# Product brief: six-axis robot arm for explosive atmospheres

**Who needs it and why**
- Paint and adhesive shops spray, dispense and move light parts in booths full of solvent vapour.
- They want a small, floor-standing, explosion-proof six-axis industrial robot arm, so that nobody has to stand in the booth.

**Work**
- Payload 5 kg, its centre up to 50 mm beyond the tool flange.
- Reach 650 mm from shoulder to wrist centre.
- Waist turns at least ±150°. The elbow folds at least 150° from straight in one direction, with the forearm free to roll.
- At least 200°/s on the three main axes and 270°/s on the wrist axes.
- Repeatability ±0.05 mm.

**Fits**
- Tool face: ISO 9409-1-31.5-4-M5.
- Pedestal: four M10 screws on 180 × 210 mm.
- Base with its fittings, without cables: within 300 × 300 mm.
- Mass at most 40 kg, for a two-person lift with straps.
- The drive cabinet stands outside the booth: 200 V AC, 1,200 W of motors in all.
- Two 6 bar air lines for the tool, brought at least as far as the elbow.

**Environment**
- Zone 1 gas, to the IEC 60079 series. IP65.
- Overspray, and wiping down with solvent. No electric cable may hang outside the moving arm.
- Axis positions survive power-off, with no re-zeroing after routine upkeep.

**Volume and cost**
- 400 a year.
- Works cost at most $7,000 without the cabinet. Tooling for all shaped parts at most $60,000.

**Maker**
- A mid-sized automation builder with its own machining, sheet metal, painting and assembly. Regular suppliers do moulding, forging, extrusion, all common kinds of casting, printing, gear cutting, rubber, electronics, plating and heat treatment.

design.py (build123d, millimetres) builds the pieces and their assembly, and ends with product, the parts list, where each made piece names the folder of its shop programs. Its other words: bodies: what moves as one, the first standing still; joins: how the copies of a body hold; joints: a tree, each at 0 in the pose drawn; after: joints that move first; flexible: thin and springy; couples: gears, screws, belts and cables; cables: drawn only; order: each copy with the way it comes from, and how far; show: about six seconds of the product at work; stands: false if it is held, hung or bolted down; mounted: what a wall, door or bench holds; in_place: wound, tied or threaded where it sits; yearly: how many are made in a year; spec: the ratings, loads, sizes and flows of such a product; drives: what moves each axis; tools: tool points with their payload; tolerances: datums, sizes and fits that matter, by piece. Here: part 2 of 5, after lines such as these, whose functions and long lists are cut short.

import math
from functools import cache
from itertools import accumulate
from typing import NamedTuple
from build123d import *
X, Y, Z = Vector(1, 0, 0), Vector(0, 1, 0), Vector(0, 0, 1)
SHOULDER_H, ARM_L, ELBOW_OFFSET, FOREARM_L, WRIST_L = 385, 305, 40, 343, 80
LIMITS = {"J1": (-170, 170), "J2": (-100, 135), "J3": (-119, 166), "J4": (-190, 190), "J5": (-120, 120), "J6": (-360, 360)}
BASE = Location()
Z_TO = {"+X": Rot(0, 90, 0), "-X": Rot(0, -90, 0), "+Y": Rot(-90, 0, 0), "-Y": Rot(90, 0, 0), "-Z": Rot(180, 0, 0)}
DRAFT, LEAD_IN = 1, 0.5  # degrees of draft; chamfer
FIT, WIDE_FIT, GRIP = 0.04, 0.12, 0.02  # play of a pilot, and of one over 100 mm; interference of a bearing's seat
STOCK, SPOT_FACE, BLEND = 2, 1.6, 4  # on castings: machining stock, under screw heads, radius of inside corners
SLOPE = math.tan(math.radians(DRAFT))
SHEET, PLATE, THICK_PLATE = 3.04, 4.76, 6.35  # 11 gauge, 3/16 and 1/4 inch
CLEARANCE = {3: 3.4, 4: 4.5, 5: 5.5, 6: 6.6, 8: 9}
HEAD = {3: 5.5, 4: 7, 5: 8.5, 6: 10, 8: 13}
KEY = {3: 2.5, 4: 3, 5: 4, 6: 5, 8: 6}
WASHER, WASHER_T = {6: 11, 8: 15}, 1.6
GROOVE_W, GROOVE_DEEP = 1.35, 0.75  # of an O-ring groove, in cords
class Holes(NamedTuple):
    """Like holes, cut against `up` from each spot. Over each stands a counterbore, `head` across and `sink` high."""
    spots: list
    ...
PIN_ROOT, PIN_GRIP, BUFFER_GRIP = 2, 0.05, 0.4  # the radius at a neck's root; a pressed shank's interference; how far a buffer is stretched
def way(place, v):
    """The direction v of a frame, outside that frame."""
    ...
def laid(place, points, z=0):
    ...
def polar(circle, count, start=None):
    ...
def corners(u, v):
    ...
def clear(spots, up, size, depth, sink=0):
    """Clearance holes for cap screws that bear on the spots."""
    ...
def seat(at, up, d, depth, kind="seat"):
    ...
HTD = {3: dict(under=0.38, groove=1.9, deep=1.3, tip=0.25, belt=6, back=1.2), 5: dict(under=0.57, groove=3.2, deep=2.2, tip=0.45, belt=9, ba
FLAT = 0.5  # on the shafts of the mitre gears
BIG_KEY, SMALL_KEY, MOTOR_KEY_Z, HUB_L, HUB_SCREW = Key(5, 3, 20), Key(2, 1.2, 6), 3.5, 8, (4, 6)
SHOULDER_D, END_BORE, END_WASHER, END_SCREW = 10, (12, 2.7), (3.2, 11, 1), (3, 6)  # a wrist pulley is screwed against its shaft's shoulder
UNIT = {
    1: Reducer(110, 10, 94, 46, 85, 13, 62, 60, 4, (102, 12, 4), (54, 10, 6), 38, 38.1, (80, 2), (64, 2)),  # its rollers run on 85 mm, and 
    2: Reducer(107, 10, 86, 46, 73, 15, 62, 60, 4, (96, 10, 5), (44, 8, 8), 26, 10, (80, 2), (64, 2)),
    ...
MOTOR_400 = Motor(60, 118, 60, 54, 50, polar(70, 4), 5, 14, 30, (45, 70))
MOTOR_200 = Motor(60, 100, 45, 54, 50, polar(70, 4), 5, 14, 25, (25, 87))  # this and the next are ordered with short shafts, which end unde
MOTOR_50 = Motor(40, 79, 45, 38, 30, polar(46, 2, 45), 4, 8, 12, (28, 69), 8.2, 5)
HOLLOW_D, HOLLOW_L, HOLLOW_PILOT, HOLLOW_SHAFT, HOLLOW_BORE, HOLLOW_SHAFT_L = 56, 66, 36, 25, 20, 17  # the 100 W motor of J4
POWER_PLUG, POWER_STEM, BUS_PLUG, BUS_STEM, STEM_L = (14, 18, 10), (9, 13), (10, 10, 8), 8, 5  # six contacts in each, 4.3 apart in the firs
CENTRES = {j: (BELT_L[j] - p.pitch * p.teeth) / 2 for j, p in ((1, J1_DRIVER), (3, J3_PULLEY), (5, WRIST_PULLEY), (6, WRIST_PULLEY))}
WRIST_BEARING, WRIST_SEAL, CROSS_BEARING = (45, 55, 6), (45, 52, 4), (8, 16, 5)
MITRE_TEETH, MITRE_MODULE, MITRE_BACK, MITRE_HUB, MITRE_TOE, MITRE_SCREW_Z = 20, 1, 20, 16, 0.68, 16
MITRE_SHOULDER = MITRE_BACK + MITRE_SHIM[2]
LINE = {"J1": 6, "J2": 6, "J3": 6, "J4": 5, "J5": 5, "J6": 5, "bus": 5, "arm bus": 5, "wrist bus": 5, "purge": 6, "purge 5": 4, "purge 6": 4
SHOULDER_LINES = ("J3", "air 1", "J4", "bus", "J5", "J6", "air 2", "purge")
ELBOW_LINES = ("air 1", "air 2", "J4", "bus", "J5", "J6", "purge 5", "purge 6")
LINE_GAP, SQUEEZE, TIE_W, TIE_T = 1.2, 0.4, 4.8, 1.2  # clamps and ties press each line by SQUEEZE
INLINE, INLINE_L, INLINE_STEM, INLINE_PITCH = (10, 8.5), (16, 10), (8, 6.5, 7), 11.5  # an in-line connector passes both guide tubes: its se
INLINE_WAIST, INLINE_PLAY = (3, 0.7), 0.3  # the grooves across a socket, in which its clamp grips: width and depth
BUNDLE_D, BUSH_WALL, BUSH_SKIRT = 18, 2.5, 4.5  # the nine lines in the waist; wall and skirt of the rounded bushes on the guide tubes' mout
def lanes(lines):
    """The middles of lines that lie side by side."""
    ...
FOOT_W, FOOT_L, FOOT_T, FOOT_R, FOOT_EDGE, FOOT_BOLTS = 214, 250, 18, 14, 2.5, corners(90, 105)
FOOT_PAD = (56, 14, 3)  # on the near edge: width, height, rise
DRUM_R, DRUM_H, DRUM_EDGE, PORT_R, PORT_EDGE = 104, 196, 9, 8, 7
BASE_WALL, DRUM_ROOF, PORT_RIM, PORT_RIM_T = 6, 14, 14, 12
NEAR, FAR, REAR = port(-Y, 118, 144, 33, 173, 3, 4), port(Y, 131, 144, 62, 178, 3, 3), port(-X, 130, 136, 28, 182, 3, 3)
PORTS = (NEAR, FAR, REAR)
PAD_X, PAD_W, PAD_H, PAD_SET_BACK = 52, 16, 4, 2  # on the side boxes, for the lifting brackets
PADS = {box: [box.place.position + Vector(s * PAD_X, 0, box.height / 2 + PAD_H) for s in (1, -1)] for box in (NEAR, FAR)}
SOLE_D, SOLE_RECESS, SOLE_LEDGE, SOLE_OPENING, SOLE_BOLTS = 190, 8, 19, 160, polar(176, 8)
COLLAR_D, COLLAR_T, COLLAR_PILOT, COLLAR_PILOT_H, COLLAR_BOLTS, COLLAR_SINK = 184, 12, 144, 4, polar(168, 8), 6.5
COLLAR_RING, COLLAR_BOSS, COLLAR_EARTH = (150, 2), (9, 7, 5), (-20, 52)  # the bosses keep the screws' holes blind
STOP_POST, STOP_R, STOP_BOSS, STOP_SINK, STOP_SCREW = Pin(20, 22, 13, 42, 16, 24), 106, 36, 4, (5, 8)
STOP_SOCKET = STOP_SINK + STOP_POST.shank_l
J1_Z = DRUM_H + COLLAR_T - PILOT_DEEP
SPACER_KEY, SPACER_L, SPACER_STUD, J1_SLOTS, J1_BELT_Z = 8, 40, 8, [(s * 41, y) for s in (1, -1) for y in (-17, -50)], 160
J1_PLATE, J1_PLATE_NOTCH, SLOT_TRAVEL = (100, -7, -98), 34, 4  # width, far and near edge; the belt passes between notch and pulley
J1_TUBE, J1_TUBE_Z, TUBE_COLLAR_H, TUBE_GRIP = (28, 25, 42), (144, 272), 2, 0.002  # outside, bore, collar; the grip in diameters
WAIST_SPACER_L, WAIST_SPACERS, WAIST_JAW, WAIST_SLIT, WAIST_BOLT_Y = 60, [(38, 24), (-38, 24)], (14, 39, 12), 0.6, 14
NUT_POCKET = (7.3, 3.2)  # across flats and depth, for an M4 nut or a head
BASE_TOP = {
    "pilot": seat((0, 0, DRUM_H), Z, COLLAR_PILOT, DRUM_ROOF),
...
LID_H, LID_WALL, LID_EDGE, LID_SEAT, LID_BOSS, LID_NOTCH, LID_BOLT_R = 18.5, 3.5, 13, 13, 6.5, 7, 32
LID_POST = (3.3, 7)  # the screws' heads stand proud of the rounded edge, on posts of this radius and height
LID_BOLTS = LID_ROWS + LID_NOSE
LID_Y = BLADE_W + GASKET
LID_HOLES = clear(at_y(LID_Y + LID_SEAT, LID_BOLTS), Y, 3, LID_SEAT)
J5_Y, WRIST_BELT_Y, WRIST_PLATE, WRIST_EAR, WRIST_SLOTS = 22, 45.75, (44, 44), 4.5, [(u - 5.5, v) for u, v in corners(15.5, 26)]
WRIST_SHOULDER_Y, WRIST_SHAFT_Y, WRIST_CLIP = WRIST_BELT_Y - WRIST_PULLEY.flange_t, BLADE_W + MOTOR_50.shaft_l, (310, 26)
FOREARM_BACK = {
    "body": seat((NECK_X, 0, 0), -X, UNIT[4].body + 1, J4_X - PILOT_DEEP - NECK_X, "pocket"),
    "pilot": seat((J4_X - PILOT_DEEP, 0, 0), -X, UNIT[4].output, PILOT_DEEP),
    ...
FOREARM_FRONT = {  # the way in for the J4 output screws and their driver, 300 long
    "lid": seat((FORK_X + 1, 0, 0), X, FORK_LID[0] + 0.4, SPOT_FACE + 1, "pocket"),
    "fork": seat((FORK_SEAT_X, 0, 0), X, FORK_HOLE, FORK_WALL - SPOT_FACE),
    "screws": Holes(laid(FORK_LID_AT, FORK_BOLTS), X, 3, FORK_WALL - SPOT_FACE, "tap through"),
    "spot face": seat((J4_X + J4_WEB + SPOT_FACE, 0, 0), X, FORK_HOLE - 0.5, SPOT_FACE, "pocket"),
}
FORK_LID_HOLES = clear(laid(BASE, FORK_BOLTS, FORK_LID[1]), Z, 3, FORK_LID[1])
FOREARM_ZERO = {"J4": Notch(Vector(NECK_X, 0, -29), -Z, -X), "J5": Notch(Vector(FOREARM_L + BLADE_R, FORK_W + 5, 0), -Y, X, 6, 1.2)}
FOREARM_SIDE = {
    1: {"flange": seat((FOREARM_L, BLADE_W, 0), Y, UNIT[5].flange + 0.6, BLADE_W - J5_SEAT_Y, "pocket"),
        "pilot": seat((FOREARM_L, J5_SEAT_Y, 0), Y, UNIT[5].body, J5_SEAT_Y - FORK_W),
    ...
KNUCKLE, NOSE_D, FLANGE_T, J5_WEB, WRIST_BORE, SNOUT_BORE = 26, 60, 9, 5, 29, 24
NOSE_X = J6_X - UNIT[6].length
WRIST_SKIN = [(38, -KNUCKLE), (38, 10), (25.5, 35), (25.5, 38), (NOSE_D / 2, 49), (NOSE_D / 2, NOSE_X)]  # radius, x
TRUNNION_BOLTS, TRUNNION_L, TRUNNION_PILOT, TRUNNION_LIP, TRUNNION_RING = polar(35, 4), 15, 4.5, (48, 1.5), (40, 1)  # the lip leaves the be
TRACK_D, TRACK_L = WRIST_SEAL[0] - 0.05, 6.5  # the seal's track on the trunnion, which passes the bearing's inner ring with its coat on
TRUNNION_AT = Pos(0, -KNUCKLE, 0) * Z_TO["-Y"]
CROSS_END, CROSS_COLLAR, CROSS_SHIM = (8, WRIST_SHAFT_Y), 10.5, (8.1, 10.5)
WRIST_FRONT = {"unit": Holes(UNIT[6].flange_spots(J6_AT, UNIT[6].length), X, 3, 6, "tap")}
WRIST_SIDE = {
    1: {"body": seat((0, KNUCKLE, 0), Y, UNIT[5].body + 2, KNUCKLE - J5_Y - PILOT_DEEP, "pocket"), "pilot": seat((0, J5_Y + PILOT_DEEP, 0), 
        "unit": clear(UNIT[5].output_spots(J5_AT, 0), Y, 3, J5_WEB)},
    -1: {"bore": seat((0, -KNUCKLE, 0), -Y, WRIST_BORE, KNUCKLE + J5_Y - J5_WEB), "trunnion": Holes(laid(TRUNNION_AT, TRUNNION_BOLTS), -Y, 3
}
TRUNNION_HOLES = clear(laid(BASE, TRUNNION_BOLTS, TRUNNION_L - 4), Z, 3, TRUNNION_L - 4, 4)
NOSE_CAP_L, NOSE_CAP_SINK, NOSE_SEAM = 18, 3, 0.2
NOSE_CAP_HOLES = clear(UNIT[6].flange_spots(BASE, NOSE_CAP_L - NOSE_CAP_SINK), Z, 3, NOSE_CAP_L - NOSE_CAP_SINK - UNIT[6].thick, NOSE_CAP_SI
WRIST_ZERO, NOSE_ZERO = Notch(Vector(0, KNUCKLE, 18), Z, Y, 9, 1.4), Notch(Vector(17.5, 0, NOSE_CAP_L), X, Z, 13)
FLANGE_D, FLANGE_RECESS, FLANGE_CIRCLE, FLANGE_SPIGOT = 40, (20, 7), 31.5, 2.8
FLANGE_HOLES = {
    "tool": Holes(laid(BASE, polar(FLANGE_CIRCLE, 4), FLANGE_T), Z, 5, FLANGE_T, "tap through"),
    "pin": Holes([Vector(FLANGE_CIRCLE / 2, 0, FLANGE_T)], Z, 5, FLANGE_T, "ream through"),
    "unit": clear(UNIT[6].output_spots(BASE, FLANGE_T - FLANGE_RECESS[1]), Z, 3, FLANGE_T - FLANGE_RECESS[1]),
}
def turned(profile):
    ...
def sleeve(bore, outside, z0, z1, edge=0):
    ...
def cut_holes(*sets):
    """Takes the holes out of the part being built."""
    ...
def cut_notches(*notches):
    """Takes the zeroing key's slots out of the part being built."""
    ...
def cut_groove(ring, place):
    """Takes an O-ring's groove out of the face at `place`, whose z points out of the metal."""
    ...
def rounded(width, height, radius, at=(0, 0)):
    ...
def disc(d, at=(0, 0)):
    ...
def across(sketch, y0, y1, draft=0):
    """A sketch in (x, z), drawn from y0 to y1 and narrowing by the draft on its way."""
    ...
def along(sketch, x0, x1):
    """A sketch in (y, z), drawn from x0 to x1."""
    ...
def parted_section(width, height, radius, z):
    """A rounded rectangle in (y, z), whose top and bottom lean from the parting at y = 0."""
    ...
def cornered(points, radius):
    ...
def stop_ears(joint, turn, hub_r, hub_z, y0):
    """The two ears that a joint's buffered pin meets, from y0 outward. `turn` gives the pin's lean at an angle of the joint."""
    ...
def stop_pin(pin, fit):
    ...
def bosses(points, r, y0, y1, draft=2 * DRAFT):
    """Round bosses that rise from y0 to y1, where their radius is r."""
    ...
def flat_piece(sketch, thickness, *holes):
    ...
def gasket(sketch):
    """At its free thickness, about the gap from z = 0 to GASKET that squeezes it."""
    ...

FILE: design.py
def pierced(sketch, *sets):
    """The sketch less round holes: (points, diameter) for each size."""
    with BuildSketch() as shape:
        add(sketch)
        for points, d in sets:
            with Locations(*points):
                Circle(d / 2, mode=Mode.SUBTRACT)
    return shape.sketch


# ================================================================ base
def stop_boss():
    return Solid.make_cylinder(STOP_BOSS / 2, STOP_SOCKET + 5, Plane((-STOP_R, 0, DRUM_H), z_dir=-Z))


@cache
def base_skin():
    """The casting's outside. It parts on the plane y = 0, and everything leans away from there."""
    lean = FOOT_L / 2 * SLOPE
    with BuildPart() as skin:
        with BuildSketch() as foot:
            Polygon((-FOOT_W / 2, 0), (FOOT_W / 2, 0), *corners(FOOT_W / 2 - lean, FOOT_L / 2)[:2], align=None)
            fillet(foot.vertices().group_by(Axis.Y)[-1], FOOT_R)
        extrude(amount=FOOT_T + 1)
        split(bisect_by=Plane((0, 0, FOOT_T), z_dir=(0, SLOPE, 1)), keep=Keep.BOTTOM)
        fillet([e for e in skin.faces().sort_by(Axis.Z)[-1].edges() if e.center().Y > 1], FOOT_EDGE)
        mirror(about=Plane.XZ)
        with BuildSketch(Plane.XZ) as drum:
            Rectangle(DRUM_R, DRUM_H, align=Align.MIN)
            fillet(drum.vertices().group_by(Axis.Y)[-1].sort_by(Axis.X)[-1], DRUM_EDGE)
        revolve(axis=Axis.Z)
        for box in (NEAR, FAR):
            grow, face = box.reach * SLOPE, box.place.position
            add(across(rounded(box.width + 2 * grow, box.height + 2 * grow, PORT_R + grow, (0, face.Z)), 0, face.Y, DRAFT))
            fillet(skin.edges(Select.NEW), BLEND)
        ridge = REAR.width / 2 * SLOPE
        with BuildSketch(Plane(REAR.place)) as rear:
            points = corners(REAR.width / 2, REAR.height / 2)
            Polygon(points[0], (0, REAR.height / 2 + ridge), *points[1:3], (0, -REAR.height / 2 - ridge), points[3], align=None)
            fillet([v for v in rear.vertices() if abs(v.X) > 1], PORT_R)
        extrude(amount=REAR.reach / 2, dir=X)
        fillet(skin.edges(Select.NEW), BLEND)
        for top in (*PADS[NEAR], *PADS[FAR]):
            side = math.copysign(1, top.Y)
            add(across(rounded(PAD_W, 3 * PAD_H, PAD_H, (top.X, top.Z - 1.5 * PAD_H + 0.5)), side * SOLE_OPENING / 2, top.Y - side * PAD_SET_BACK, DRAFT))
        add(across(rounded(*FOOT_PAD[:2], 3, (0, FOOT_T / 2 - 0.5)), FOOT_R - FOOT_L / 2, -FOOT_L / 2 - FOOT_PAD[2], DRAFT))
        add(stop_boss())
    return skin.part


@cache
def base_room():
    with BuildPart() as room:
        inner, roof = DRUM_R - BASE_WALL, DRUM_H - DRUM_ROOF
        add(turned([(0, 0), (SOLE_OPENING / 2, 0), (SOLE_OPENING / 2, SOLE_LEDGE), (inner, SOLE_LEDGE, 4), (inner, roof, 4), (0, roof)]))
        for box in PORTS:
            with BuildPart(mode=Mode.PRIVATE) as inside:
                extrude(rounded(box.width - 2 * BASE_WALL, box.height - 2 * BASE_WALL, PORT_R), amount=-box.reach / 2)
                fillet(inside.faces().sort_by(Axis.Z)[-1].edges(), BLEND)
            add(box.place * Pos(0, 0, -PORT_RIM_T) * inside.part)
            extrude(box.place * port_window(box), amount=PORT_RIM_T, dir=way(box.place, -Z))
        add([Solid.make_cone(*COLLAR_BOSS, Plane(p, z_dir=-Z)) for p in laid(BASE, COLLAR_BOLTS, roof)], mode=Mode.SUBTRACT)
        add(stop_boss(), mode=Mode.SUBTRACT)
    return room.part


def port_window(box):
    return rounded(box.width - 2 * PORT_RIM, box.height - 2 * PORT_RIM, PORT_R)


def make_base():
    with BuildPart() as part:
        add(base_skin())
        add(base_room(), mode=Mode.SUBTRACT)
        cut_groove(COLLAR_RING, Pos(0, 0, DRUM_H))
        cut_holes(*BASE_TOP.values(), *BASE_UNDER.values(), *PORT_HOLES, *PAD_HOLES.values(), STOP_SCREW_HOLE)
    return part.part


def port_outline(box):
    return pierced(rounded(box.width - 1, box.height - 1, PORT_R), (box.bolts, CLEARANCE[4]))


def port_gasket(box):
    with BuildSketch() as shape:
        add(port_outline(box))
        add(port_window(box), mode=Mode.SUBTRACT)
    return gasket(shape.sketch)


def make_access_gasket():
    return port_gasket(NEAR)


def make_battery_gasket():
    return port_gasket(FAR)


def make_connector_gasket():
    return port_gasket(REAR)


def make_access_plate():
    return flat_piece(port_outline(NEAR), SHEET)


BOARD_SPOTS = [(u, v + BOARD_V) for u, v in BOARD_BOLTS]
CLIP_SPOTS = [(u, v - CLIP_TAB) for u, v in CELL_AT]
CONNECTOR_HOLES = {name: Holes(laid(BASE, spots, PLATE), Z, d, PLATE, "tap through") for name, d, spots in (
    ("power", 25, [POWER_AT]), ("signal", 20, [SIGNAL_AT]), ("switch", 10, [SWITCH_AT]), ("relief", 25, [RELIEF_AT]),
    ("purge", PURGE_UNION[2], [(s * PURGE_U, AIR_V) for s in (-1, 1)]), ("tool air", AIR_UNION[2], [(s * TOOL_AIR_U, AIR_V) for s in (-1, 1)]))}


def make_battery_plate():
    return flat_piece(port_outline(FAR), SHEET)


def make_connector_plate():  # two lead-ins under a row of air ports, and the relief valve over them
    return flat_piece(port_outline(REAR), PLATE, *CONNECTOR_HOLES.values())


def make_bottom_plate():
    return flat_piece(pierced(disc(SOLE_D), (SOLE_BOLTS, CLEARANCE[4])), SHEET)


def make_bottom_gasket():
    return gasket(pierced(disc(SOLE_D), (SOLE_BOLTS, CLEARANCE[4]), ([(0, 0)], SOLE_OPENING)))


COLLAR_PROFILE = [
    (UNIT[1].shaft / 2 + 1, -COLLAR_PILOT_H, LEAD_IN), ((COLLAR_PILOT - WIDE_FIT) / 2, -COLLAR_PILOT_H, LEAD_IN), ((COLLAR_PILOT - WIDE_FIT) / 2, 0),
    (COLLAR_D / 2, 0, LEAD_IN), (COLLAR_D / 2, COLLAR_T, LEAD_IN), (UNIT[1].output / 2, COLLAR_T, LEAD_IN),
    (UNIT[1].output / 2, J1_Z - DRUM_H), (UNIT[1].shaft / 2 + 1, J1_Z - DRUM_H, LEAD_IN)]


def turned_piece(profile, *holes, notches=()):
    with BuildPart() as part:
        add(turned(profile))
        cut_holes(*holes)
        cut_notches(*notches)
    return part.part


def make_waist_collar():
    return turned_piece(COLLAR_PROFILE, *COLLAR_HOLES.values(), notches=[COLLAR_ZERO])


def make_stop_post():
    return stop_pin(STOP_POST, -FIT)


WAIST_BOLTS = clear([Vector(WAIST_JAW[0] - NUT_POCKET[1], s * WAIST_BOLT_Y, 0) for s in (1, -1)], X, 4, WAIST_JAW[0] - NUT_POCKET[1])


def make_waist_clamp():
    """One of two jaws. Its arm slides on the standoff, so that the screws across the slit can draw it shut."""
    (thick, width, high), (x, y) = WAIST_JAW, WAIST_SPACERS[0]
    near, far, end = width / 2, 2 * y - width / 2 + 2, x + 7
    with BuildPart() as part:
        with BuildSketch():
            Polygon((WAIST_SLIT / 2, -near), (thick, -near), (thick, near), (end, near), (end, far), (WAIST_SLIT / 2, far), align=None)
            Circle(BUNDLE_D / 2, mode=Mode.SUBTRACT)
            with Locations((x, y)):
                SlotCenterToCenter(2 * WAIST_SLIT, CLEARANCE[5], mode=Mode.SUBTRACT)
        extrude(amount=high / 2, both=True)
        fillet([e for e in part.edges().filter_by(GeomType.CIRCLE) if abs(e.radius - BUNDLE_D / 2) < 1e-3], 2)
        cut_holes(WAIST_BOLTS)
        with BuildSketch(*[Plane(p, z_dir=X) for p in WAIST_BOLTS.spots]):
            RegularPolygon(NUT_POCKET[0] / 2, 6, major_radius=False)
        extrude(amount=NUT_POCKET[1], mode=Mode.SUBTRACT)
    return part.part


def motor_holes(motor, thickness, at=(0, 0)):
    spots = laid(Pos(at), motor.bolts, thickness)
    return Holes(spots, Z, motor.thread, thickness, "tap through")


def slotted(outline, motor, at, slots, size, angle):
    """A motor plate: the pilot's hole, and slots in which the motor slides to tension its belt."""
    with BuildSketch() as shape:
        add(outline)
        with Locations(at):
            Circle(motor.pilot / 2 + 0.15, mode=Mode.SUBTRACT)
        with Locations(*slots):
            SlotCenterToCenter(SLOT_TRAVEL * size / 5, CLEARANCE[size], rotation=angle, mode=Mode.SUBTRACT)
    return shape.sketch


J1_PLATE_HOLES = motor_holes(MOTOR_400, THICK_PLATE, (0, -CENTRES[1]))
J3_PLATE_HOLES, WRIST_PLATE_HOLES = motor_holes(MOTOR_200, THICK_PLATE), motor_holes(MOTOR_50, PLATE)


def j1_plate_outline():
    width, front, back = J1_PLATE
    with BuildSketch() as shape:
        Polygon((width / 2, front), (-width / 2, front), (-width / 2, back + 30), (-31, back), (31, back), (width / 2, back + 30), align=None)
        Circle(J1_PLATE_NOTCH, mode=Mode.SUBTRACT)
        fillet(shape.vertices(), 3)
    return slotted(shape.sketch, MOTOR_400, (0, -CENTRES[1]), J1_SLOTS, 5, 90)


def j3_plate_outline():
    with BuildSketch() as shape:
        add([rounded(*J3_PLATE, 10, (J3_PLATE_X - J3_MOTOR_X, 0)), rounded(J3_SEAT, J3_SEAT - 2, 7)])
    return slotted(shape.sketch, MOTOR_200, (0, 0), J3_SLOTS, 5, 90)


def wrist_plate_outline():
    with BuildSketch() as shape:
        Rectangle(*WRIST_PLATE)
        with Locations(*[(u, 0) for u, v in WRIST_SLOTS[:2]]):
            Rectangle(2 * WRIST_EAR + 2.5, 2 * (WRIST_SLOTS[0][1] + WRIST_EAR))
        with Locations((-MOTOR_50.frame / 2, 0)):  # the way in for the power plug
            Rectangle(*POWER_PLUG[:2], align=(Align.MAX, Align.CENTER), mode=Mode.SUBTRACT)
        fillet(shape.vertices(), 2)
    return slotted(shape.sketch, MOTOR_50, (0, 0), WRIST_SLOTS, 3, 0)


def make_j1_motor_plate():
    return flat_piece(j1_plate_outline(), THICK_PLATE, J1_PLATE_HOLES)


def make_j3_motor_plate():
    return flat_piece(j3_plate_outline(), THICK_PLATE, J3_PLATE_HOLES)


def make_wrist_motor_plate():
    return flat_piece(wrist_plate_outline(), PLATE, WRIST_PLATE_HOLES)


def guide_profile(tube, z0, z1, collar_z):
    """A stiff guide that keeps the cables off the spinning shaft round it. The end beyond the collar is pressed in, and the reducer traps the collar."""
    (r, bore, collar), top = (d / 2 for d in tube), collar_z + TUBE_COLLAR_H
    tight = round(r * (1 + TUBE_GRIP), 3)
    return [(bore, z0, 0.6), (r, z0, 0.3), (r, collar_z), (collar, collar_z), (collar, top), (tight, top), (tight, z1, 0.3), (bore, z1, 0.6)]


J1_TUBE_PROFILE = guide_profile(J1_TUBE, *J1_TUBE_Z, TURRET_SEAT_Z + UNIT[1].rise + 0.2)
J4_TUBE_PROFILE = guide_profile(J4_TUBE, *J4_TUBE_X, J4_X + 0.1)


def make_j1_guide_tube():
    return turned_piece(J1_TUBE_PROFILE)


def make_j4_guide_tube():
    with BuildPart() as part:
        add(turned(J4_TUBE_PROFILE))
        with Locations((0, 0, J4_TUBE_X[1])):
            Box(J4_TUBE[0], 2 * J4_TUBE[0], TONGUE_L, align=(Align.MAX, Align.CENTER, Align.MAX), mode=Mode.SUBTRACT)
    return part.part


def make_battery_board():
    with BuildSketch() as shape:
        add(pierced(rounded(*BOARD_SIZE, BOARD_CORNER), (BOARD_BOLTS, 3.2)))
    return flat_piece(shape.sketch, BOARD_T)


# ================================================================ turret
def turret_loft(wall=0):
    sections = []
    for z, x, depth, width, full in TURRET_ROWS:
        bend = lambda v: math.copysign(abs(v) ** (2 / full), v)
        points = [Vector(x + (depth - wall) * bend(u), (width - wall) * bend(v), z) for u, v in polar(2, 24)]
        sections.append(Wire([Edge.make_spline(points, periodic=True, parameters=list(range(25)))]))
    return Solid.make_loft(sections)


def spigot(hub_z, stock=0):
    """The stub that carries the support bearing, on the turret's head and on the elbow's hub."""
    profile = [(0, HEAD_W - 1), (SPIGOT_D / 2 + stock, HEAD_W - 1), (SPIGOT_D / 2 + stock / 2, SPIGOT_END + stock, LEAD_IN), (0, SPIGOT_END + stock)]
    return Pos(0, 0, hub_z) * Z_TO["-Y"] * turned(profile)


def hub(radius, hub_z, stock=0):
    w = HEAD_W + stock
    return Pos(0, 0, hub_z) * Z_TO["+Y"] * Rot(0, 0, -90) * turned([(0, -w), (radius - w * SLOPE, -w), (radius, 0), (radius - w * SLOPE, w), (0, w)])


def hatch_boss(stock=0):
    """It leans away from the parting; its face is milled flat."""
    face, back = HATCH_X - 2 * STOCK, -HEAD_R / 2
    with BuildPart() as boss:
        side = rounded(back - face, HATCH_SIZE[1] + 2, 2, ((back + face) / 2, HATCH_Z))
        add([across(side, 0, HATCH_Y + s * HATCH_SIZE[0] / 2, DRAFT) for s in (1, -1)])
        if not stock:
            split(bisect_by=Plane(HATCH_AT), keep=Keep.BOTTOM)
    return boss.part


def hatch_window():
    return rounded(*(size - 2 * HATCH_RIM for size in HATCH_SIZE), 6)


@cache
def turret_skin(stock=0):
    with BuildPart() as skin:
        add(turret_loft())
        with BuildSketch(Plane.XZ.shift_origin((0, 0, 0)).offset(-BULGE_AT[1])) as bulge:
            Polygon((BULGE_AT[0], SKIRT_Z + 5), (BULGE_AT[0] + BULGE_R, SKIRT_Z + 5), (BULGE_AT[0] + BULGE_R, BULGE_TOP - 2), (BULGE_AT[0], BULGE_TOP), align=None)
            fillet(bulge.vertices().group_by(Axis.X)[-1].sort_by(Axis.Y)[-1], BULGE_EDGE)
        revolve(axis=Axis((*BULGE_AT, 0), Z))
        fillet(skin.edges(Select.NEW), BLEND)
        with BuildPart() as dog:
            add(along(parted_section(*DOG, DOG_Z), DOG_BACKING[1], DOG_REACH))
            fillet(dog.faces().sort_by(Axis.X)[-1].edges(), DOG[2] - 0.5)
        fillet(skin.edges(Select.NEW), DOG_BLEND)
        add(hub(HEAD_R, SHOULDER_H, stock))
        fillet(skin.edges(Select.NEW), BLEND / 2)
        add([spigot(SHOULDER_H, stock), hatch_boss(stock), *stop_ears("J2", lambda angle: OVERRUN["J2"].lean + angle, HEAD_R, SHOULDER_H, 0)])
        if not stock:
            split(bisect_by=Plane.XY.offset(SKIRT_Z))
    return skin.part


@cache
def turret_rooms():
    """The hollow under the skirt, and the one in neck and head."""
    inner, ring_y = turret_loft(TURRET_WALL), J2_SEAT_Y - J2_RING_T
    with BuildPart() as skirt:
        add(inner)
        split(bisect_by=Plane.XY.offset(TURRET_SEAT_Z - STOCK), keep=Keep.BOTTOM)
        with Locations((DOG_BACKING[1], 0, SKIRT_Z)):
            Box(DOG_REACH, DOG_BACKING[0], TURRET_SEAT_Z - SKIRT_Z, align=(Align.MIN, Align.CENTER, Align.MIN), mode=Mode.SUBTRACT)
    with BuildPart() as neck:
        add(inner)
        split(bisect_by=Plane.XY.offset(TURRET_SEAT_Z + TURRET_FLOOR))
        add(across(disc(2 * HEAD_R, (0, SHOULDER_H)), ring_y, HEAD_W), mode=Mode.SUBTRACT)
        r = HEAD_R - TURRET_WALL - 0.5
        add(HEAD_AT * Z_TO["+Y"] * Rot(0, 0, -90) * turned([(0, -SPIGOT_END), (SPIGOT_BORE / 2, -SPIGOT_END), (SPIGOT_BORE / 2, TURRET_WALL - HEAD_W), (r, TURRET_WALL - HEAD_W, 3),
                                          (r, ring_y), (J2_PASS / 2 - STOCK, ring_y), (J2_PASS / 2 - STOCK, J2_SEAT_Y), (0, J2_SEAT_Y)]))
        extrude(HATCH_AT * hatch_window(), amount=HEAD_R / 2, dir=X)
        (u, v, z), (r, thick) = HATCH_EARTH, EARTH_LUG
        add(HATCH_AT * Pos(u - r, v + r, z - thick) * flat_piece(rounded(4 * r, 4 * r, r), thick + SPOT_FACE), mode=Mode.SUBTRACT)
    return skirt.part, neck.part

def make_turret():
    with BuildPart() as part:
        add(turret_skin())
        for room in turret_rooms():
            add(room, mode=Mode.SUBTRACT)
        cut_holes(*TURRET_UNDER.values(), *TURRET_FAR.values(), *TURRET_NEAR.values(), *TURRET_BACK.values())
        cut_notches(*TURRET_ZERO.values())
    return part.part


def hatch_outline():
    return pierced(rounded(*(size - 0.5 for size in HATCH_SIZE), 5), (HATCH_BOLTS, CLEARANCE[4]))


def make_turret_hatch():
    return flat_piece(hatch_outline(), SHEET)


def make_hatch_gasket():
    with BuildSketch() as shape:
        add(hatch_outline())
        add(hatch_window(), mode=Mode.SUBTRACT)
    return gasket(shape.sketch)


def motor_flange_profile(unit, motor_pilot, thickness):
    """The disc between a motor (z = 0) and its reducer, which centres each on the other."""
    r, floor = unit.flange / 2 - WIDE_FIT, thickness - unit.rise - 0.2
    return [(motor_pilot / 2, 0, LEAD_IN), (r, 0, LEAD_IN), (r, thickness, LEAD_IN), (unit.pilot / 2, thickness, LEAD_IN), (unit.pilot / 2, floor), (motor_pilot / 2, floor)]


J2_FLANGE_PROFILE = motor_flange_profile(UNIT[2], MOTOR_400.pilot, J2_FLANGE_T)
J4_FLANGE_PROFILE = motor_flange_profile(UNIT[4], HOLLOW_PILOT, J4_FLANGE_T)


def motor_flange(profile, ring, holes):
    with BuildPart() as part:
        add(turned(profile))
        cut_groove(ring, Z_TO["-Z"])
        cut_holes(*holes.values())
    return part.part


def make_j2_motor_flange():
    return motor_flange(J2_FLANGE_PROFILE, J2_SEAT_RING, J2_FLANGE_HOLES)


def make_j4_motor_flange():
    return motor_flange(J4_FLANGE_PROFILE, J4_SEAT_RING, J4_FLANGE_HOLES)


# ================================================================ lower arm
def arm_outline(inset=0):
    with BuildSketch() as shape:
        SlotArc(Edge.make_three_point_arc((0, 0), (-ARM_BEND, ARM_L / 2), (0, ARM_L)), 2 * (ARM_R - inset))
    return shape.sketch


def box_outline(inset=0):
    """The box between the cheeks. Its back slopes so that the forearm can fold over it, and overrun."""
    fold, rise = math.radians(180 + LIMITS["J3"][0] - J3_OVERTRAVEL), math.radians(BOX_HEEL[1])
    slope_z = lambda x: ARM_L - (BOX_FOLD + inset - x * math.cos(fold)) / math.sin(fold)
    top, floor, back, heel = BOX_Z[1] - inset, BOX_Z[0] + inset, -ARM_BEND - ARM_R - 1, BOX_HEEL[0] + inset * math.tan(rise / 2)
    knee = (BOX_FOLD + inset - (ARM_L - top) * math.sin(fold)) / math.cos(fold)
    with BuildSketch() as shape:
        add(arm_outline(inset))
        Polygon((back, floor + (heel - back) * math.tan(rise)), (heel, floor), (ARM_R, floor), (ARM_R, top), (knee, top), (back, slope_z(back)), align=None, mode=Mode.INTERSECT)
        fillet(shape.vertices(), BOX_R - inset)
    return shape.sketch


def tray_opening():
    """Inside the rim, between the hubs."""
    with BuildSketch() as shape:
        add(arm_outline(CHEEK_RIM))
        for z in (0, ARM_L):
            add(disc(2 * ARM_HUB_R, (0, z)), mode=Mode.SUBTRACT)
            fillet([v for v in shape.vertices() if abs(math.hypot(v.X, v.Y - z) - ARM_HUB_R) < 1e-3 and abs(v.Y - z) > 1], TRAY_CORNER)
    return shape.sketch


def cheek(side, step_y, step_from, stock):
    """A tray, open outward, with the bosses for its cover's screws. Above z = step_from its hubs rise only to step_y."""
    inner, floor, rim = side * CHEEK_IN, side * (CHEEK_IN + CHEEK_FLOOR), side * CHEEK_OUT
    with BuildPart() as hollow:
        add(across(arm_outline(CHEEK_RIM), rim, side * step_y, 2 * DRAFT))
        split(bisect_by=Plane.XY.offset(step_from))
        with BuildPart() as well:
            add(across(tray_opening(), rim, floor, 2 * DRAFT))
            fillet(well.faces().sort_by(Axis.Y)[0 if side > 0 else -1].edges(), BLEND / 2)
        if stock:
            extrude(hollow.faces().sort_by(Axis.Y)[-1 if side > 0 else 0], amount=stock)
    with BuildPart() as tray:
        add(across(arm_outline(), inner, rim + side * stock, DRAFT))
        add(hollow.part, mode=Mode.SUBTRACT)
        add(bosses(ARM_BOLTS, RIM_BOSS - stock * SLOPE * 2, floor - side, rim + side * stock))
    return tray.part


def box_blends():
    """The radii in which the box's floor and roof run into the cheek."""
    with BuildPart() as blends:
        with BuildSketch(Plane.YZ):
            for z, side in zip(BOX_Z, (-1, 1)):
                with Locations((CHEEK_IN - BOX_BLEND / 2, z + side * (BOX_BLEND / 2 - 1.5))):
                    Rectangle(BOX_BLEND, BOX_BLEND + 1)
                with Locations((CHEEK_IN - BOX_BLEND - 0.3, z + side * (BOX_BLEND - 0.3))):
                    Circle(BOX_BLEND, mode=Mode.SUBTRACT)
        extrude(amount=2 * ARM_R, both=True)
        with BuildSketch(mode=Mode.PRIVATE) as reach:
            add(box_outline(1.5))
            for z, side in zip(BOX_Z, (-1, 1)):
                flat = [e for e in box_outline().edges().filter_by(Axis.X) if abs(e.center().Y - z) < 0.01][0]
                with Locations(flat.center()):
                    Rectangle(flat.length, 2 * BOX_BLEND + 2)
        add(across(reach.sketch, CHEEK_IN, CHEEK_IN - BOX_BLEND, DRAFT), mode=Mode.INTERSECT)
    return blends.part


@cache
def lower_arm_skin(stock=0):
    floor = CHEEK_IN + CHEEK_FLOOR
    with BuildPart() as skin:
        add(cheek(1, J3_BOSS_Y, ARM_L / 2, stock))
        for u, v in J3_SLOTS[1:3]:
            add(across(rounded(*J3_PAD, 5, (J3_PLATE_X, J3_MOTOR_Z + v)), floor, J3_MOTOR_Y + stock, 2 * DRAFT))
        add(across(box_outline(0.3), CHEEK_IN, -CHEEK_IN - stock, DRAFT))
        add(box_blends())
        for points, radius, heights in ((LUG, LUG_R, LUG_Y), (TAB, TAB_R, TAB_Y)):
            with BuildPart(mode=Mode.PRIVATE) as lug:
                add(across(cornered(points, radius), *heights, DRAFT))
                add(across(arm_outline(CHEEK_RIM / 2), CHEEK_IN, CHEEK_OUT), mode=Mode.SUBTRACT)
            add(lug.part)
        spot = (PIN_AT["J2"].X, PIN_AT["J2"].Z)
        with BuildSketch(mode=Mode.PRIVATE) as rib:
            SlotArc(Edge.make_line(Vector(spot) * 0.5, spot), OVERRUN_BOSS[0])
        add(across(rib.sketch, floor, OVERRUN_BOSS[1], 2 * DRAFT))
    return skin.part


def box_window():
    x, z, width, height = BOX_WINDOW
    return rounded(width, height, BOX_WINDOW_R, (x, z))


def motor_window():
    with BuildSketch() as shape:
        add(rounded(*J3_WINDOW, 5, (J3_MOTOR_X - 7.5, J3_MOTOR_Z)))
        add(box_outline(BOX_WALL + 0.4), mode=Mode.INTERSECT)
    return shape.sketch


@cache
def lower_arm_room():
    with BuildPart() as room:
        add(across(box_outline(BOX_WALL + 0.3), CHEEK_IN, BOX_END - CHEEK_IN, DRAFT))
        add([across(box_window(), -CHEEK_IN, BOX_END - CHEEK_IN), across(motor_window(), CHEEK_IN, J3_MOTOR_Y)])
    return room.part


def make_lower_arm():
    with BuildPart() as part:
        add(lower_arm_skin())
        add(lower_arm_room(), mode=Mode.SUBTRACT)
        with BuildSketch(Plane.XZ.offset(CHEEK_IN)):
            add(box_outline(BOX_CORD_INSET - BOX_CORD * GROOVE_W / 2))
            add(box_outline(BOX_CORD_INSET + BOX_CORD * GROOVE_W / 2), mode=Mode.SUBTRACT)
        extrude(amount=BOX_CORD * GROOVE_DEEP, dir=Y, mode=Mode.SUBTRACT)
        cut_holes(*ARM_INSIDE.values(), *ARM_OUTSIDE.values())
        cut_notches(*ARM_ZERO)
    return part.part


def make_j2_stop_pin():
    return stop_pin(OVERRUN["J2"].pin, PIN_GRIP)


def make_j3_stop_pin():
    return stop_pin(OVERRUN["J3"].pin, PIN_GRIP)


@cache
def support_cheek_skin(stock=0):
    floor = -CHEEK_IN - CHEEK_FLOOR
    with BuildPart() as skin:
        add(cheek(-1, BEARING_BOSS_Y, -ARM_R, stock))
        add(bosses([ARM_EARTH, *((p.X, p.Z) for name in ("clamps", "manifold") for p in SUPPORT_OUTSIDE[name].spots)], RIM_BOSS, floor, -CLAMP_PAD_Y))
        add(bosses([(p.X, p.Z) for p in SUPPORT_OUTSIDE["liners"].spots], RIM_BOSS, floor, -BEARING_BOSS_Y))
        add(across(box_window(), floor, -CHEEK_IN, 2 * DRAFT), mode=Mode.SUBTRACT)
    return skin.part


def make_support_cheek():
    with BuildPart() as part:
        add(support_cheek_skin())
        cut_holes(*SUPPORT_INSIDE.values(), *SUPPORT_OUTSIDE.values())
    return part.part


def clamp_half(lines):
    """Two of these are screwed together over the lines, whose grooves are SQUEEZE too small."""
    high = CLAMP_SIZE[2] / 2
    with BuildPart() as part:
        extrude(rounded(*CLAMP_SIZE[:2], 3), amount=-high)
        with BuildSketch(Plane.XZ):
            for name, lane in lanes(lines).items():
                with Locations((lane, 0)):
                    Circle((LINE[name] - SQUEEZE) / 2)
        extrude(amount=CLAMP_SIZE[1], both=True, mode=Mode.SUBTRACT)
        cut_holes(clear(laid(BASE, CLAMP_BOLTS), Z, 4, high))
    return part.part


def make_harness_clamp():
    return clamp_half(SHOULDER_LINES)


def make_upper_harness_clamp():
    return clamp_half(ELBOW_LINES)


def make_connector_clamp():
    """Two of these hold the in-line sockets side by side, with a rib in each groove. The sockets keep them SQUEEZE apart."""
    high = (BANK_SIZE[2] - SQUEEZE) / 2
    with BuildPart() as part:
        extrude(Pos(0, 0, -SQUEEZE / 2) * rounded(*BANK_SIZE[:2], 3), amount=-high)
        with Locations(*[(lane, 0) for lane in BANK_LANES.values()]):
            Box(INLINE[0] + INLINE_PLAY, BANK_SIZE[1], INLINE[1], mode=Mode.SUBTRACT)
        with Locations(*[(lane, 0, -INLINE[1] / 2) for lane in BANK_LANES.values()]):
            Box(INLINE[0] + INLINE_PLAY, INLINE_WAIST[0] - INLINE_PLAY, INLINE_WAIST[1] - INLINE_PLAY / 3, align=(Align.CENTER, Align.CENTER, Align.MIN))
        cut_holes(clear(laid(BASE, BANK_BOLTS), Z, 4, BANK_SIZE[2] / 2))
    return part.part


LINER_HOLES, ELBOW_LINER_HOLES = (clear(laid(BASE, bolts, LINER_T), Z, 3, LINER_T) for bolts in (LINER_BOLTS, ELBOW_LINER_BOLTS))


def liner(holes, axis_z, notch_r, lead_in=0):
    """A bell mouth with two ears, notched for the cover's bosses round the axis at axis_z."""
    middle, pilot = (LINER_THROAT / 2 + LINER_BEND, LINER_T - LINER_BEND), (BEARING_SHOULDER - LINER_PLAY) / 2
    with BuildPart() as part:
        with BuildSketch(Plane.XZ) as section:
            with BuildLine():
                bend = CenterArc(middle, LINER_BEND - LINER_T / 2, 90, 150)
            SlotArc(bend, LINER_T)
            with Locations((middle[0], 0)):
                Rectangle(LINER_D / 2 - middle[0], LINER_T, align=Align.MIN)
            with Locations((pilot, 0)):
                Rectangle(LINER_T, LINER_PILOT_H, align=Align.MAX)
            if lead_in:
                chamfer(section.vertices().sort_by_distance((pilot, -LINER_PILOT_H))[0], lead_in)
        revolve(axis=Axis.Z)
        with BuildSketch():
            for spot in holes.shifted(-LINER_T):
                SlotArc(Edge.make_line(spot * 0.75, spot), 2 * RIM_BOSS)
        extrude(amount=LINER_T)
        with Locations(*[(x, z - axis_z) for x, z in ARM_BOLTS if math.hypot(x, z - axis_z) < ARM_R]):
            Cylinder(notch_r, 2 * LINER_PILOT_H, mode=Mode.SUBTRACT)
        cut_holes(holes)
    return part.part


def make_shoulder_liner():
    return liner(LINER_HOLES, 0, RIM_BOSS + 1.5)


def make_elbow_liner():
    return liner(ELBOW_LINER_HOLES, ARM_L, RIM_BOSS + 3, LEAD_IN)


def dish(outline, inset, y0, y1, edge):
    """A body over the outline whose far edge is rounded: a cover's outside, or the room under it."""
    with BuildPart() as body:
        add(across(outline(inset), y0, y1, DRAFT))
        fillet(body.faces().sort_by(Axis.Y)[-1 if y1 > y0 else 0].edges(), edge)
    return body.part


def cover_casting(outline, inset, y0, height, wall, edge, bolts, boss):
    side = math.copysign(1, y0)
    top = y0 + side * height
    with BuildPart() as room:
        add(dish(outline, inset + wall, y0, top - side * wall, edge - wall))
        add(bosses(bolts, boss, top, y0), mode=Mode.SUBTRACT)
    with BuildPart() as cover:
        add(dish(outline, inset, y0, top, edge))
        add(room.part, mode=Mode.SUBTRACT)
    return cover.part


@cache
def arm_cover_casting(side):
    return cover_casting(arm_outline, COVER_INSET, side * COVER_Y, COVER_H, COVER_WALL, COVER_EDGE, ARM_BOLTS, COVER_BOSS)


def arm_cover(side):
    with BuildPart() as part:
        add(arm_cover_casting(side))
        cut_holes(COVER_HOLES[side])
    return part.part


def make_belt_cover():  # the mirror image of the cable cover
    return arm_cover(1)


def make_cable_cover():
    return arm_cover(-1)


def gasket_outline(outer, inner, bolts, boss, size):
    with BuildSketch() as opening:
        add(inner)
        with Locations(*bolts):
            Circle(boss, mode=Mode.SUBTRACT)
    with BuildSketch() as shape:
        add(pierced(outer, (bolts, CLEARANCE[size])))
        add(opening.sketch, mode=Mode.SUBTRACT)
    return shape.sketch


def make_arm_gasket():
    return gasket(gasket_outline(arm_outline(COVER_INSET), arm_outline(CHEEK_RIM), ARM_BOLTS, RIM_BOSS, 4))


# ================================================================ elbow
def barrel_section(size, inset=0):
    return parted_section(size[0] - 2 * inset, size[1] - 2 * inset, size[2] - inset, BARREL_Z)


def cap_opening():
    return pierced(rounded(*CAP_OPENING), (CAP_BOLTS, 2 * CAP_BOSS))


@cache
def elbow_skin(stock=0):
    with BuildPart() as skin:
        add([hub(HUB_R, 0, stock), spigot(0, stock), along(barrel_section(BARREL), -HUB_R - BACK_RIM, BAND_X[0])])
        with BuildPart(mode=Mode.PRIVATE) as band:
            add(along(barrel_section(BAND), BAND_X[0], BAND_X[1] + stock))
            chamfer(band.faces().sort_by(Axis.X)[0].edges(), 2.5)
        add([band.part, *stop_ears("J3", lambda angle: OVERRUN["J3"].lean + 90 - angle - 360, HUB_R, 0, J3_Y - 8)])
        with BuildSketch(Plane.XY.offset(BARREL_TOP - 2)):
            SlotOverall(*AIR_PAD[:2])
        extrude(amount=2 + AIR_PAD[2])
        split(bisect_by=Plane(BACK_AT).offset(stock), keep=Keep.BOTTOM)
    return skin.part


@cache
def elbow_room():
    ring_x, web_y, r = J4_SEAT_X - J4_RING_T, J3_Y - J3_WEB - SPOT_FACE, HUB_R - ELBOW_WALL - 1
    with BuildPart() as room:
        add(across(disc(2 * r), ELBOW_WALL + 1 - HEAD_W, web_y))
        add(along(barrel_section(BARREL, ELBOW_WALL), -HUB_R, ring_x))
        add(across(disc(2 * J3_BOSS_R), web_y, HEAD_W), mode=Mode.SUBTRACT)
        add(along(disc(UNIT[4].flange + 10, (0, ELBOW_OFFSET)), ring_x, BAND_X[1]), mode=Mode.SUBTRACT)
        split(bisect_by=Plane(BACK_AT).offset(-BACK_RIM), keep=Keep.BOTTOM)
        extrude(BACK_AT * cap_opening(), amount=BACK_RIM + 3, dir=way(BACK_AT, -Z))
        add(across(disc(SPIGOT_BORE), -SPIGOT_END, 10 - HEAD_W))
        add([along(disc(d, (0, ELBOW_OFFSET)), -HOLLOW_D / 2, end) for d, end in ((J4_MOTOR_ROOM, ring_x), (J4_PASS - 2 * STOCK, J4_SEAT_X))])
    return room.part


def make_elbow_housing():
    with BuildPart() as part:
        add(elbow_skin())
        add(elbow_room(), mode=Mode.SUBTRACT)
        cut_holes(*ELBOW_FAR.values(), *ELBOW_NEAR.values(), *ELBOW_FRONT.values(), *ELBOW_BACK.values(), *ELBOW_TOP.values())
        cut_notches(*ELBOW_ZERO.values())
    return part.part


CAP_POCKET = seat((0, 0, 0), -Z, 68, CAP_DISH, "pocket")


def make_elbow_cap():
    with BuildPart() as part:
        extrude(rounded(*CAP_SIZE), amount=CAP_T)
        fillet(part.faces().sort_by(Axis.Z)[-1].edges(), CAP_EDGE)
        cut_holes(CAP_POCKET, CAP_HOLES)
    return part.part


def make_elbow_gasket():
    return gasket(gasket_outline(rounded(*CAP_SIZE), rounded(*CAP_OPENING), CAP_BOLTS, CAP_BOSS, 4))


# ================================================================ forearm
def blade_outline(inset=0):
    """The forearm from the side: crowned at the back, round about the wrist."""
    back = BLADE_X + BLADE_CROWN
    with BuildSketch() as shape:
        with BuildLine():
            ThreePointArc((back, BLADE_R), (BLADE_X, 0), (back, -BLADE_R))
            Line((back, -BLADE_R), (FOREARM_L, -BLADE_R))
            ThreePointArc((FOREARM_L, -BLADE_R), (FOREARM_L + BLADE_R, 0), (FOREARM_L, BLADE_R))
            Line((FOREARM_L, BLADE_R), (back, BLADE_R))
        make_face()
        fillet(shape.vertices().group_by(Axis.X)[0], BLADE_CORNER)
        if inset:
            offset(amount=-inset)
    return shape.sketch


@cache
def forearm_skin(stock=0):
    start, end, small = NECK_TAPER
    with BuildPart() as skin:
        add(across(blade_outline(), -BLADE_W - stock, BLADE_W + stock))
        add(Z_TO["+X"] * turned([(0, NECK_X - stock), (NECK_D / 2, NECK_X - stock), (NECK_D / 2, start), (small / 2, end), (0, end)]))
    return skin.part


def forearm_window():
    return rounded(WINDOW_X[1] - WINDOW_X[0], WINDOW_H, 4, (sum(WINDOW_X) / 2, 0))


def fork_pocket():
    x0, x1, height, depth = FORK_POCKET
    return rounded(x1 - x0, height, 12, ((x0 + x1) / 2, 0))


def fork_gap(reach):
    with BuildPart() as gap:
        extrude(rounded(FOREARM_L, 2 * FORK_W, FORK_R, (FORK_X + FOREARM_L / 2, 0)), amount=reach, both=True)
    return gap.part


@cache
def forearm_room():
    end, web, cored = FORK_X - FORK_WALL, J4_X + J4_WEB + SPOT_FACE, FORK_HOLE / 2 - STOCK
    with BuildPart() as room:
        add(along(rounded(2 * (BLADE_W - LEDGE_T), 2 * (BLADE_R - FOREARM_WALL), 4), BLADE_X + BLADE_CROWN + 3, end))
        add(Z_TO["+X"] * turned([(0, web), (FORK_W - 3, web, 3), (FORK_W - 3, end - 100), (cored, end - 100), (cored, FORK_X + 1), (0, FORK_X + 1)]))
        add(across(forearm_window(), -BLADE_W, BLADE_W))
    return room.part


def make_forearm():
    with BuildPart() as part:
        add(forearm_skin())
        add([fork_gap(BLADE_R + 1), forearm_room()], mode=Mode.SUBTRACT)
        add([across(fork_pocket(), s * BLADE_W, s * (BLADE_W - FORK_POCKET[3])) for s in (1, -1)], mode=Mode.SUBTRACT)
        cut_holes(*FOREARM_BACK.values(), *FOREARM_FRONT.values(), *FOREARM_SIDE[1].values(), *FOREARM_SIDE[-1].values())
        cut_notches(*FOREARM_ZERO.values())
    return part.part


FORK_SPIGOT_R, FORK_GROOVE_R, FORK_GROOVE_Z = (FORK_HOLE - WIDE_FIT) / 2, FORK_HOLE / 2 - FORK_RING[1] * GROOVE_DEEP, (-4, -2)
FORK_LID_PROFILE = [(0, -FORK_LID[2]), (FORK_SPIGOT_R, -FORK_LID[2], LEAD_IN), (FORK_SPIGOT_R, 0), (FORK_LID[0] / 2, 0), (FORK_LID[0] / 2, FORK_LID[1], 0.3), (0, FORK_LID[1])]


def make_fork_lid():
    with BuildPart() as part:
        add(turned(FORK_LID_PROFILE))
        add(turned(sleeve(2 * FORK_GROOVE_R, FORK_HOLE, *FORK_GROOVE_Z)), mode=Mode.SUBTRACT)
        cut_holes(FORK_LID_HOLES)
    return part.part


@cache
def forearm_cover_casting():
    with BuildPart() as cover:
        add(cover_casting(blade_outline, 0, LID_Y, LID_H, LID_WALL, LID_EDGE, LID_BOLTS, LID_BOSS))
        add(bosses(LID_BOLTS, LID_POST[0], LID_Y + LID_SEAT - LID_POST[1], LID_Y + LID_SEAT + SPOT_FACE))
    return cover.part


def lid_notch(x, z):
    """Where a notch for a screw's head runs out of the cover's edge."""
    out = Vector(max(x - FOREARM_L, 0), z).normalized() * 2 * LID_NOTCH
    return x + out.X, z + out.Y


def make_forearm_cover():
    with BuildPart() as part:
        add(forearm_cover_casting())
        with BuildSketch(Plane.XZ.offset(-LID_Y - LID_SEAT)):
            for spot in LID_BOLTS:
                SlotArc(Edge.make_line(spot, lid_notch(*spot)), LID_NOTCH)
        extrude(amount=LID_H, dir=Y, mode=Mode.SUBTRACT)
        cut_holes(LID_HOLES)
    return part.part


def make_forearm_gasket():
    return gasket(gasket_outline(blade_outline(), blade_outline(LID_WALL + 0.5), LID_BOLTS, 4.2, 3))


# ================================================================ wrist
WRIST_PROFILE = [
    (0, -KNUCKLE), *WRIST_SKIN, (UNIT[6].pilot / 2, NOSE_X, LEAD_IN), (UNIT[6].pilot / 2, NOSE_X - UNIT[6].rise - 0.2),
    (SNOUT_BORE / 2, NOSE_X - UNIT[6].rise - 0.2), (SNOUT_BORE / 2, 0), (0, 0)]


def make_wrist_body():
    neck = WRIST_SKIN[2][1]
    with BuildPart() as part:
        add(Z_TO["+X"] * turned(WRIST_PROFILE))
        with BuildPart(mode=Mode.INTERSECT):
            with BuildSketch(Plane.XZ):
                Circle(KNUCKLE)
                Rectangle(neck, 2 * KNUCKLE, align=(Align.MIN, Align.CENTER))
            extrude(amount=KNUCKLE, both=True)
            add(along(disc(NOSE_D + 2), neck, NOSE_X))
        cut_groove(TRUNNION_RING, TRUNNION_AT)
        cut_holes(*WRIST_FRONT.values(), *WRIST_SIDE[1].values(), *WRIST_SIDE[-1].values())
        cut_notches(WRIST_ZERO)
    return part.part

NOSE_CAP_PROFILE = [
    (UNIT[6].flange / 2, NOSE_SEAM, 0.3), (NOSE_D / 2, NOSE_SEAM), (NOSE_D / 2, NOSE_CAP_L, 1.2), (FLANGE_D / 2 + 0.5, NOSE_CAP_L),
    (FLANGE_D / 2 + 0.5, UNIT[6].thick), (UNIT[6].flange / 2, UNIT[6].thick)]
FLANGE_PROFILE = [
    (0, -FLANGE_SPIGOT), ((UNIT[6].bore - FIT) / 2, -FLANGE_SPIGOT, LEAD_IN), ((UNIT[6].bore - FIT) / 2, 0), (FLANGE_D / 2, 0, 0.3), (FLANGE_D / 2, FLANGE_T, LEAD_IN),
    (FLANGE_RECESS[0] / 2, FLANGE_T, LEAD_IN), (FLANGE_RECESS[0] / 2, FLANGE_T - FLANGE_RECESS[1]), (0, FLANGE_T - FLANGE_RECESS[1])]
CROSS_SEAT_R = (CROSS_BEARING[1] - GRIP / 2) / 2
TRUNNION_PROFILE = [
    (CROSS_SEAT_R, -TRUNNION_PILOT, 0.3), ((WRIST_BORE - FIT) / 2, -TRUNNION_PILOT, LEAD_IN), ((WRIST_BORE - FIT) / 2, 0),
    (TRACK_D / 2, 0, LEAD_IN), (TRACK_D / 2, TRACK_L), (WRIST_BEARING[0] / 2, TRACK_L + LEAD_IN),
    (WRIST_BEARING[0] / 2, TRUNNION_L - TRUNNION_LIP[1]), (TRUNNION_LIP[0] / 2, TRUNNION_L - TRUNNION_LIP[1]), (TRUNNION_LIP[0] / 2, TRUNNION_L, 0.3),
    (CROSS_SEAT_R, TRUNNION_L, 0.3), (CROSS_SEAT_R, TRUNNION_L - CROSS_BEARING[2]), (CROSS_BEARING[1] / 2 - 1, TRUNNION_L - CROSS_BEARING[2]),
    (CROSS_BEARING[1] / 2 - 1, CROSS_BEARING[2] - TRUNNION_PILOT), (CROSS_SEAT_R, CROSS_BEARING[2] - TRUNNION_PILOT)]
CROSS_R = CROSS_BEARING[0] / 2
CROSS_PROFILE = [
    (0, CROSS_END[0]), (CROSS_R - 0.01, CROSS_END[0], LEAD_IN), (CROSS_R - 0.01, MITRE_SHOULDER), (CROSS_COLLAR / 2, MITRE_SHOULDER), (CROSS_COLLAR / 2, KNUCKLE - TRUNNION_PILOT),
    (CROSS_R, KNUCKLE - TRUNNION_PILOT), (CROSS_R, KNUCKLE + TRUNNION_L), (CROSS_R - 0.01, KNUCKLE + TRUNNION_L + 1), (CROSS_R - 0.01, CROSS_END[1], LEAD_IN), (0, CROSS_END[1])]
CROSS_FLAT, WRIST_KEY_Y = (MITRE_SCREW_Z - 2.5, MITRE_SCREW_Z + 2.5), WRIST_SHOULDER_Y + 0.3


def cut_flat(d, z0, z1):
    """Takes a set screw's flat off the +x side of the shaft being built."""
    with Locations((d / 2 - FLAT, 0, z0)):
        Box(2 * FLAT, d, z1 - z0, align=(Align.MIN, Align.CENTER, Align.MIN), mode=Mode.SUBTRACT)


def key_place(key, d, z):
    """The middle of a key's underside, in a shaft of diameter d; the key begins at z."""
    return Plane((d / 2 - key.deep, 0, z + key.length / 2), Z, X).location


@cache
def parallel_key(key):
    with BuildSketch() as shape:
        SlotOverall(key.length, key.width)
    return flat_piece(shape.sketch, key.width)


def cut_keyway(key, d, z, runs_out=0):
    """Takes a key's seat out of the shaft being built."""
    longer = key._replace(length=key.length + runs_out)
    add(key_place(longer, d, z) * parallel_key(longer), mode=Mode.SUBTRACT)


def end_hole(z):
    return Holes([Z * z], Z, END_SCREW[0], END_SCREW[1], "tap")


def make_nose_cap():
    return turned_piece(NOSE_CAP_PROFILE, NOSE_CAP_HOLES, notches=[NOSE_ZERO])


def make_tool_flange():
    return turned_piece(FLANGE_PROFILE, *FLANGE_HOLES.values())


def make_trunnion():
    return turned_piece(TRUNNION_PROFILE, TRUNNION_HOLES)


def make_cross_shaft():
    with BuildPart() as part:
        add(turned(CROSS_PROFILE))
        cut_flat(2 * CROSS_R, *CROSS_FLAT)
        cut_keyway(SMALL_KEY, 2 * CROSS_R, WRIST_KEY_Y, 2)
        cut_holes(end_hole(CROSS_END[1]))
    return part.part


# ================================================================ bought pulleys and belts
def set_screw_hole(p):
    """In the hub, over the key."""
    return Holes([Vector(p.hub / 2, 0, -p.flange_t - HUB_L / 2)], X, HUB_SCREW[0], (p.hub - p.bore) / 2, "tap through")


def keyed_bore(d, key):
    with BuildSketch() as shape:
        Circle(d / 2)
        Rectangle(d / 2 - key.deep + key.width + 0.2, key.width, align=(Align.MIN, Align.CENTER))
    return shape.sketch


@cache
def pulley(p):
    form, top = HTD[p.pitch], p.width + p.flange_t
    with BuildPart() as part:
        with BuildSketch() as teeth:
            Circle(p.rim_r)
            with PolarLocations(p.rim_r, p.teeth):
                SlotOverall(2 * form["deep"], form["groove"], mode=Mode.SUBTRACT)
            fillet([v for v in teeth.vertices() if abs(math.hypot(v.X, v.Y) - p.rim_r) < 1e-3], form["tip"])
        extrude(amount=p.width)
        add([turned(sleeve(0, 2 * p.flange_r, z, z + p.flange_t, 0.3)) for z in (-p.flange_t, p.width)[:p.flanges]])
        if p.hub:
            add(turned(sleeve(0, p.hub, -p.flange_t - HUB_L, -p.flange_t)))
        extrude(keyed_bore(p.bore, p.key), amount=top + HUB_L, both=True, mode=Mode.SUBTRACT)
        cut_holes(set_screw_hole(p) if p.hub else seat(Z * top, Z, *END_BORE, "pocket"))
    return part.part


def belt(p, centres):  # teeth on the free runs only
    """From a pulley at the origin to one along +x."""
    form, free = HTD[p.pitch], math.sqrt(2 * p.rim_r * HTD[p.pitch]["deep"]) + p.pitch
    with BuildPart() as part:
        with BuildSketch(Plane.XY.offset((p.width - form["belt"]) / 2)):
            with Locations((centres / 2, 0)):
                SlotCenterToCenter(centres, 2 * (p.rim_r + form["back"]))
                SlotCenterToCenter(centres, 2 * p.rim_r, mode=Mode.SUBTRACT)
                with GridLocations(p.pitch, 2 * (p.rim_r - form["deep"] + form["groove"] / 2 + 0.2), int((centres - 2 * free) / p.pitch) + 1, 2):
                    Circle(form["groove"] / 2 - 0.1)
        extrude(amount=form["belt"])
    return part.part


# ================================================================ bought parts
def hex_socket(key, top, depth):
    with BuildPart() as tool:
        with BuildSketch(Plane.XY.offset(top)):
            RegularPolygon(key / 2, 6, major_radius=False)
        extrude(amount=-depth)
    return tool.part


@cache
def cap_screw(d, length):
    with BuildPart() as part:
        add(turned([(0, -length), (d / 2, -length, 0.12 * d), (d / 2, 0), (HEAD[d] / 2, 0), (HEAD[d] / 2, d, 0.1 * d), (0, d)]))
        add(hex_socket(KEY[d], d, 0.55 * d), mode=Mode.SUBTRACT)
    return part.part


@cache
def washer_screw(d, length):
    """A cap screw with a captive washer, whose underside is z = 0."""
    with BuildPart() as part:
        add([Pos(0, 0, WASHER_T) * cap_screw(d, length), turned(sleeve(0, WASHER[d], 0, WASHER_T))])
    return part.part


@cache
def button_screw(d, length):
    with BuildPart() as part:
        add(turned([(0, -length), (d / 2, -length, 0.12 * d), (d / 2, 0), (0.95 * d, 0), (0.95 * d, 0.08 * d), (0.78 * d, 0.3 * d), (0.4 * d, 0.55 * d), (0, 0.55 * d)]))
        add(hex_socket(0.62 * d, 0.55 * d, 0.33 * d), mode=Mode.SUBTRACT)
    return part.part


@cache
def set_screw(d, length):
    with BuildPart() as part:
        add(turned([(0, -length), (d / 2, -length, 0.12 * d), (d / 2, 0), (0, 0)]))
        add(hex_socket(d / 2, 0, 2), mode=Mode.SUBTRACT)
    return part.part


def hex_part(key, height, thread, length, above=(), bore=0):
    """A fitting: its hexagon stands on z = 0, with the thread under it and (diameter, height) steps over it."""
    profile, z = [(bore / 2, -length), (thread / 2, -length, 0.5), (thread / 2, height)], height
    for d, high in above:
        profile += [(d / 2, z), (d / 2, z + high, 0.8)] if d != thread else [(d / 2, z + high)]
        z += high
    with BuildPart() as part:
        with BuildSketch():
            RegularPolygon(key / 2, 6, major_radius=False)
            if bore:
                Circle(bore / 2, mode=Mode.SUBTRACT)
        extrude(amount=height)
        add(turned([*profile, (bore / 2, z)]))
    return part.part


def screw_plug():
    with BuildPart() as part:
        add(turned([(0, -6), (5, -6, 0.5), (5, 0), (7, 0), (7, 3, 0.5), (0, 3)]))
        add(hex_socket(5, 3, 5), mode=Mode.SUBTRACT)
    return part.part


def bulkhead_union(size, tube):
    """A tube pushes into each of its ends."""
    return hex_part(*size, [(size[2] - 2, size[1] + 1)], tube)


def spacer_hole(length):
    return Holes([Z * length], Z, 5, 12, "tap")


def standoff(length):
    with BuildPart() as part:
        add(hex_part(SPACER_KEY, length, 5, SPACER_STUD))
        cut_holes(spacer_hole(length))
    return part.part


def hex_nut(d):
    with BuildSketch() as shape:
        RegularPolygon(HEAD[d] / 2, 6, major_radius=False)
        Circle(d / 2, mode=Mode.SUBTRACT)
    return flat_piece(shape.sketch, 0.8 * d)


def relief_valve():  # drawn shut, without its disc, spring and spark arrestor
    with BuildPart() as part:
        add(hex_part(30, 6, 25, 9, [(28, 16)]))
        cut_holes(Holes([-Z * 9], -Z, RELIEF_BORE, 24))
    return part.part
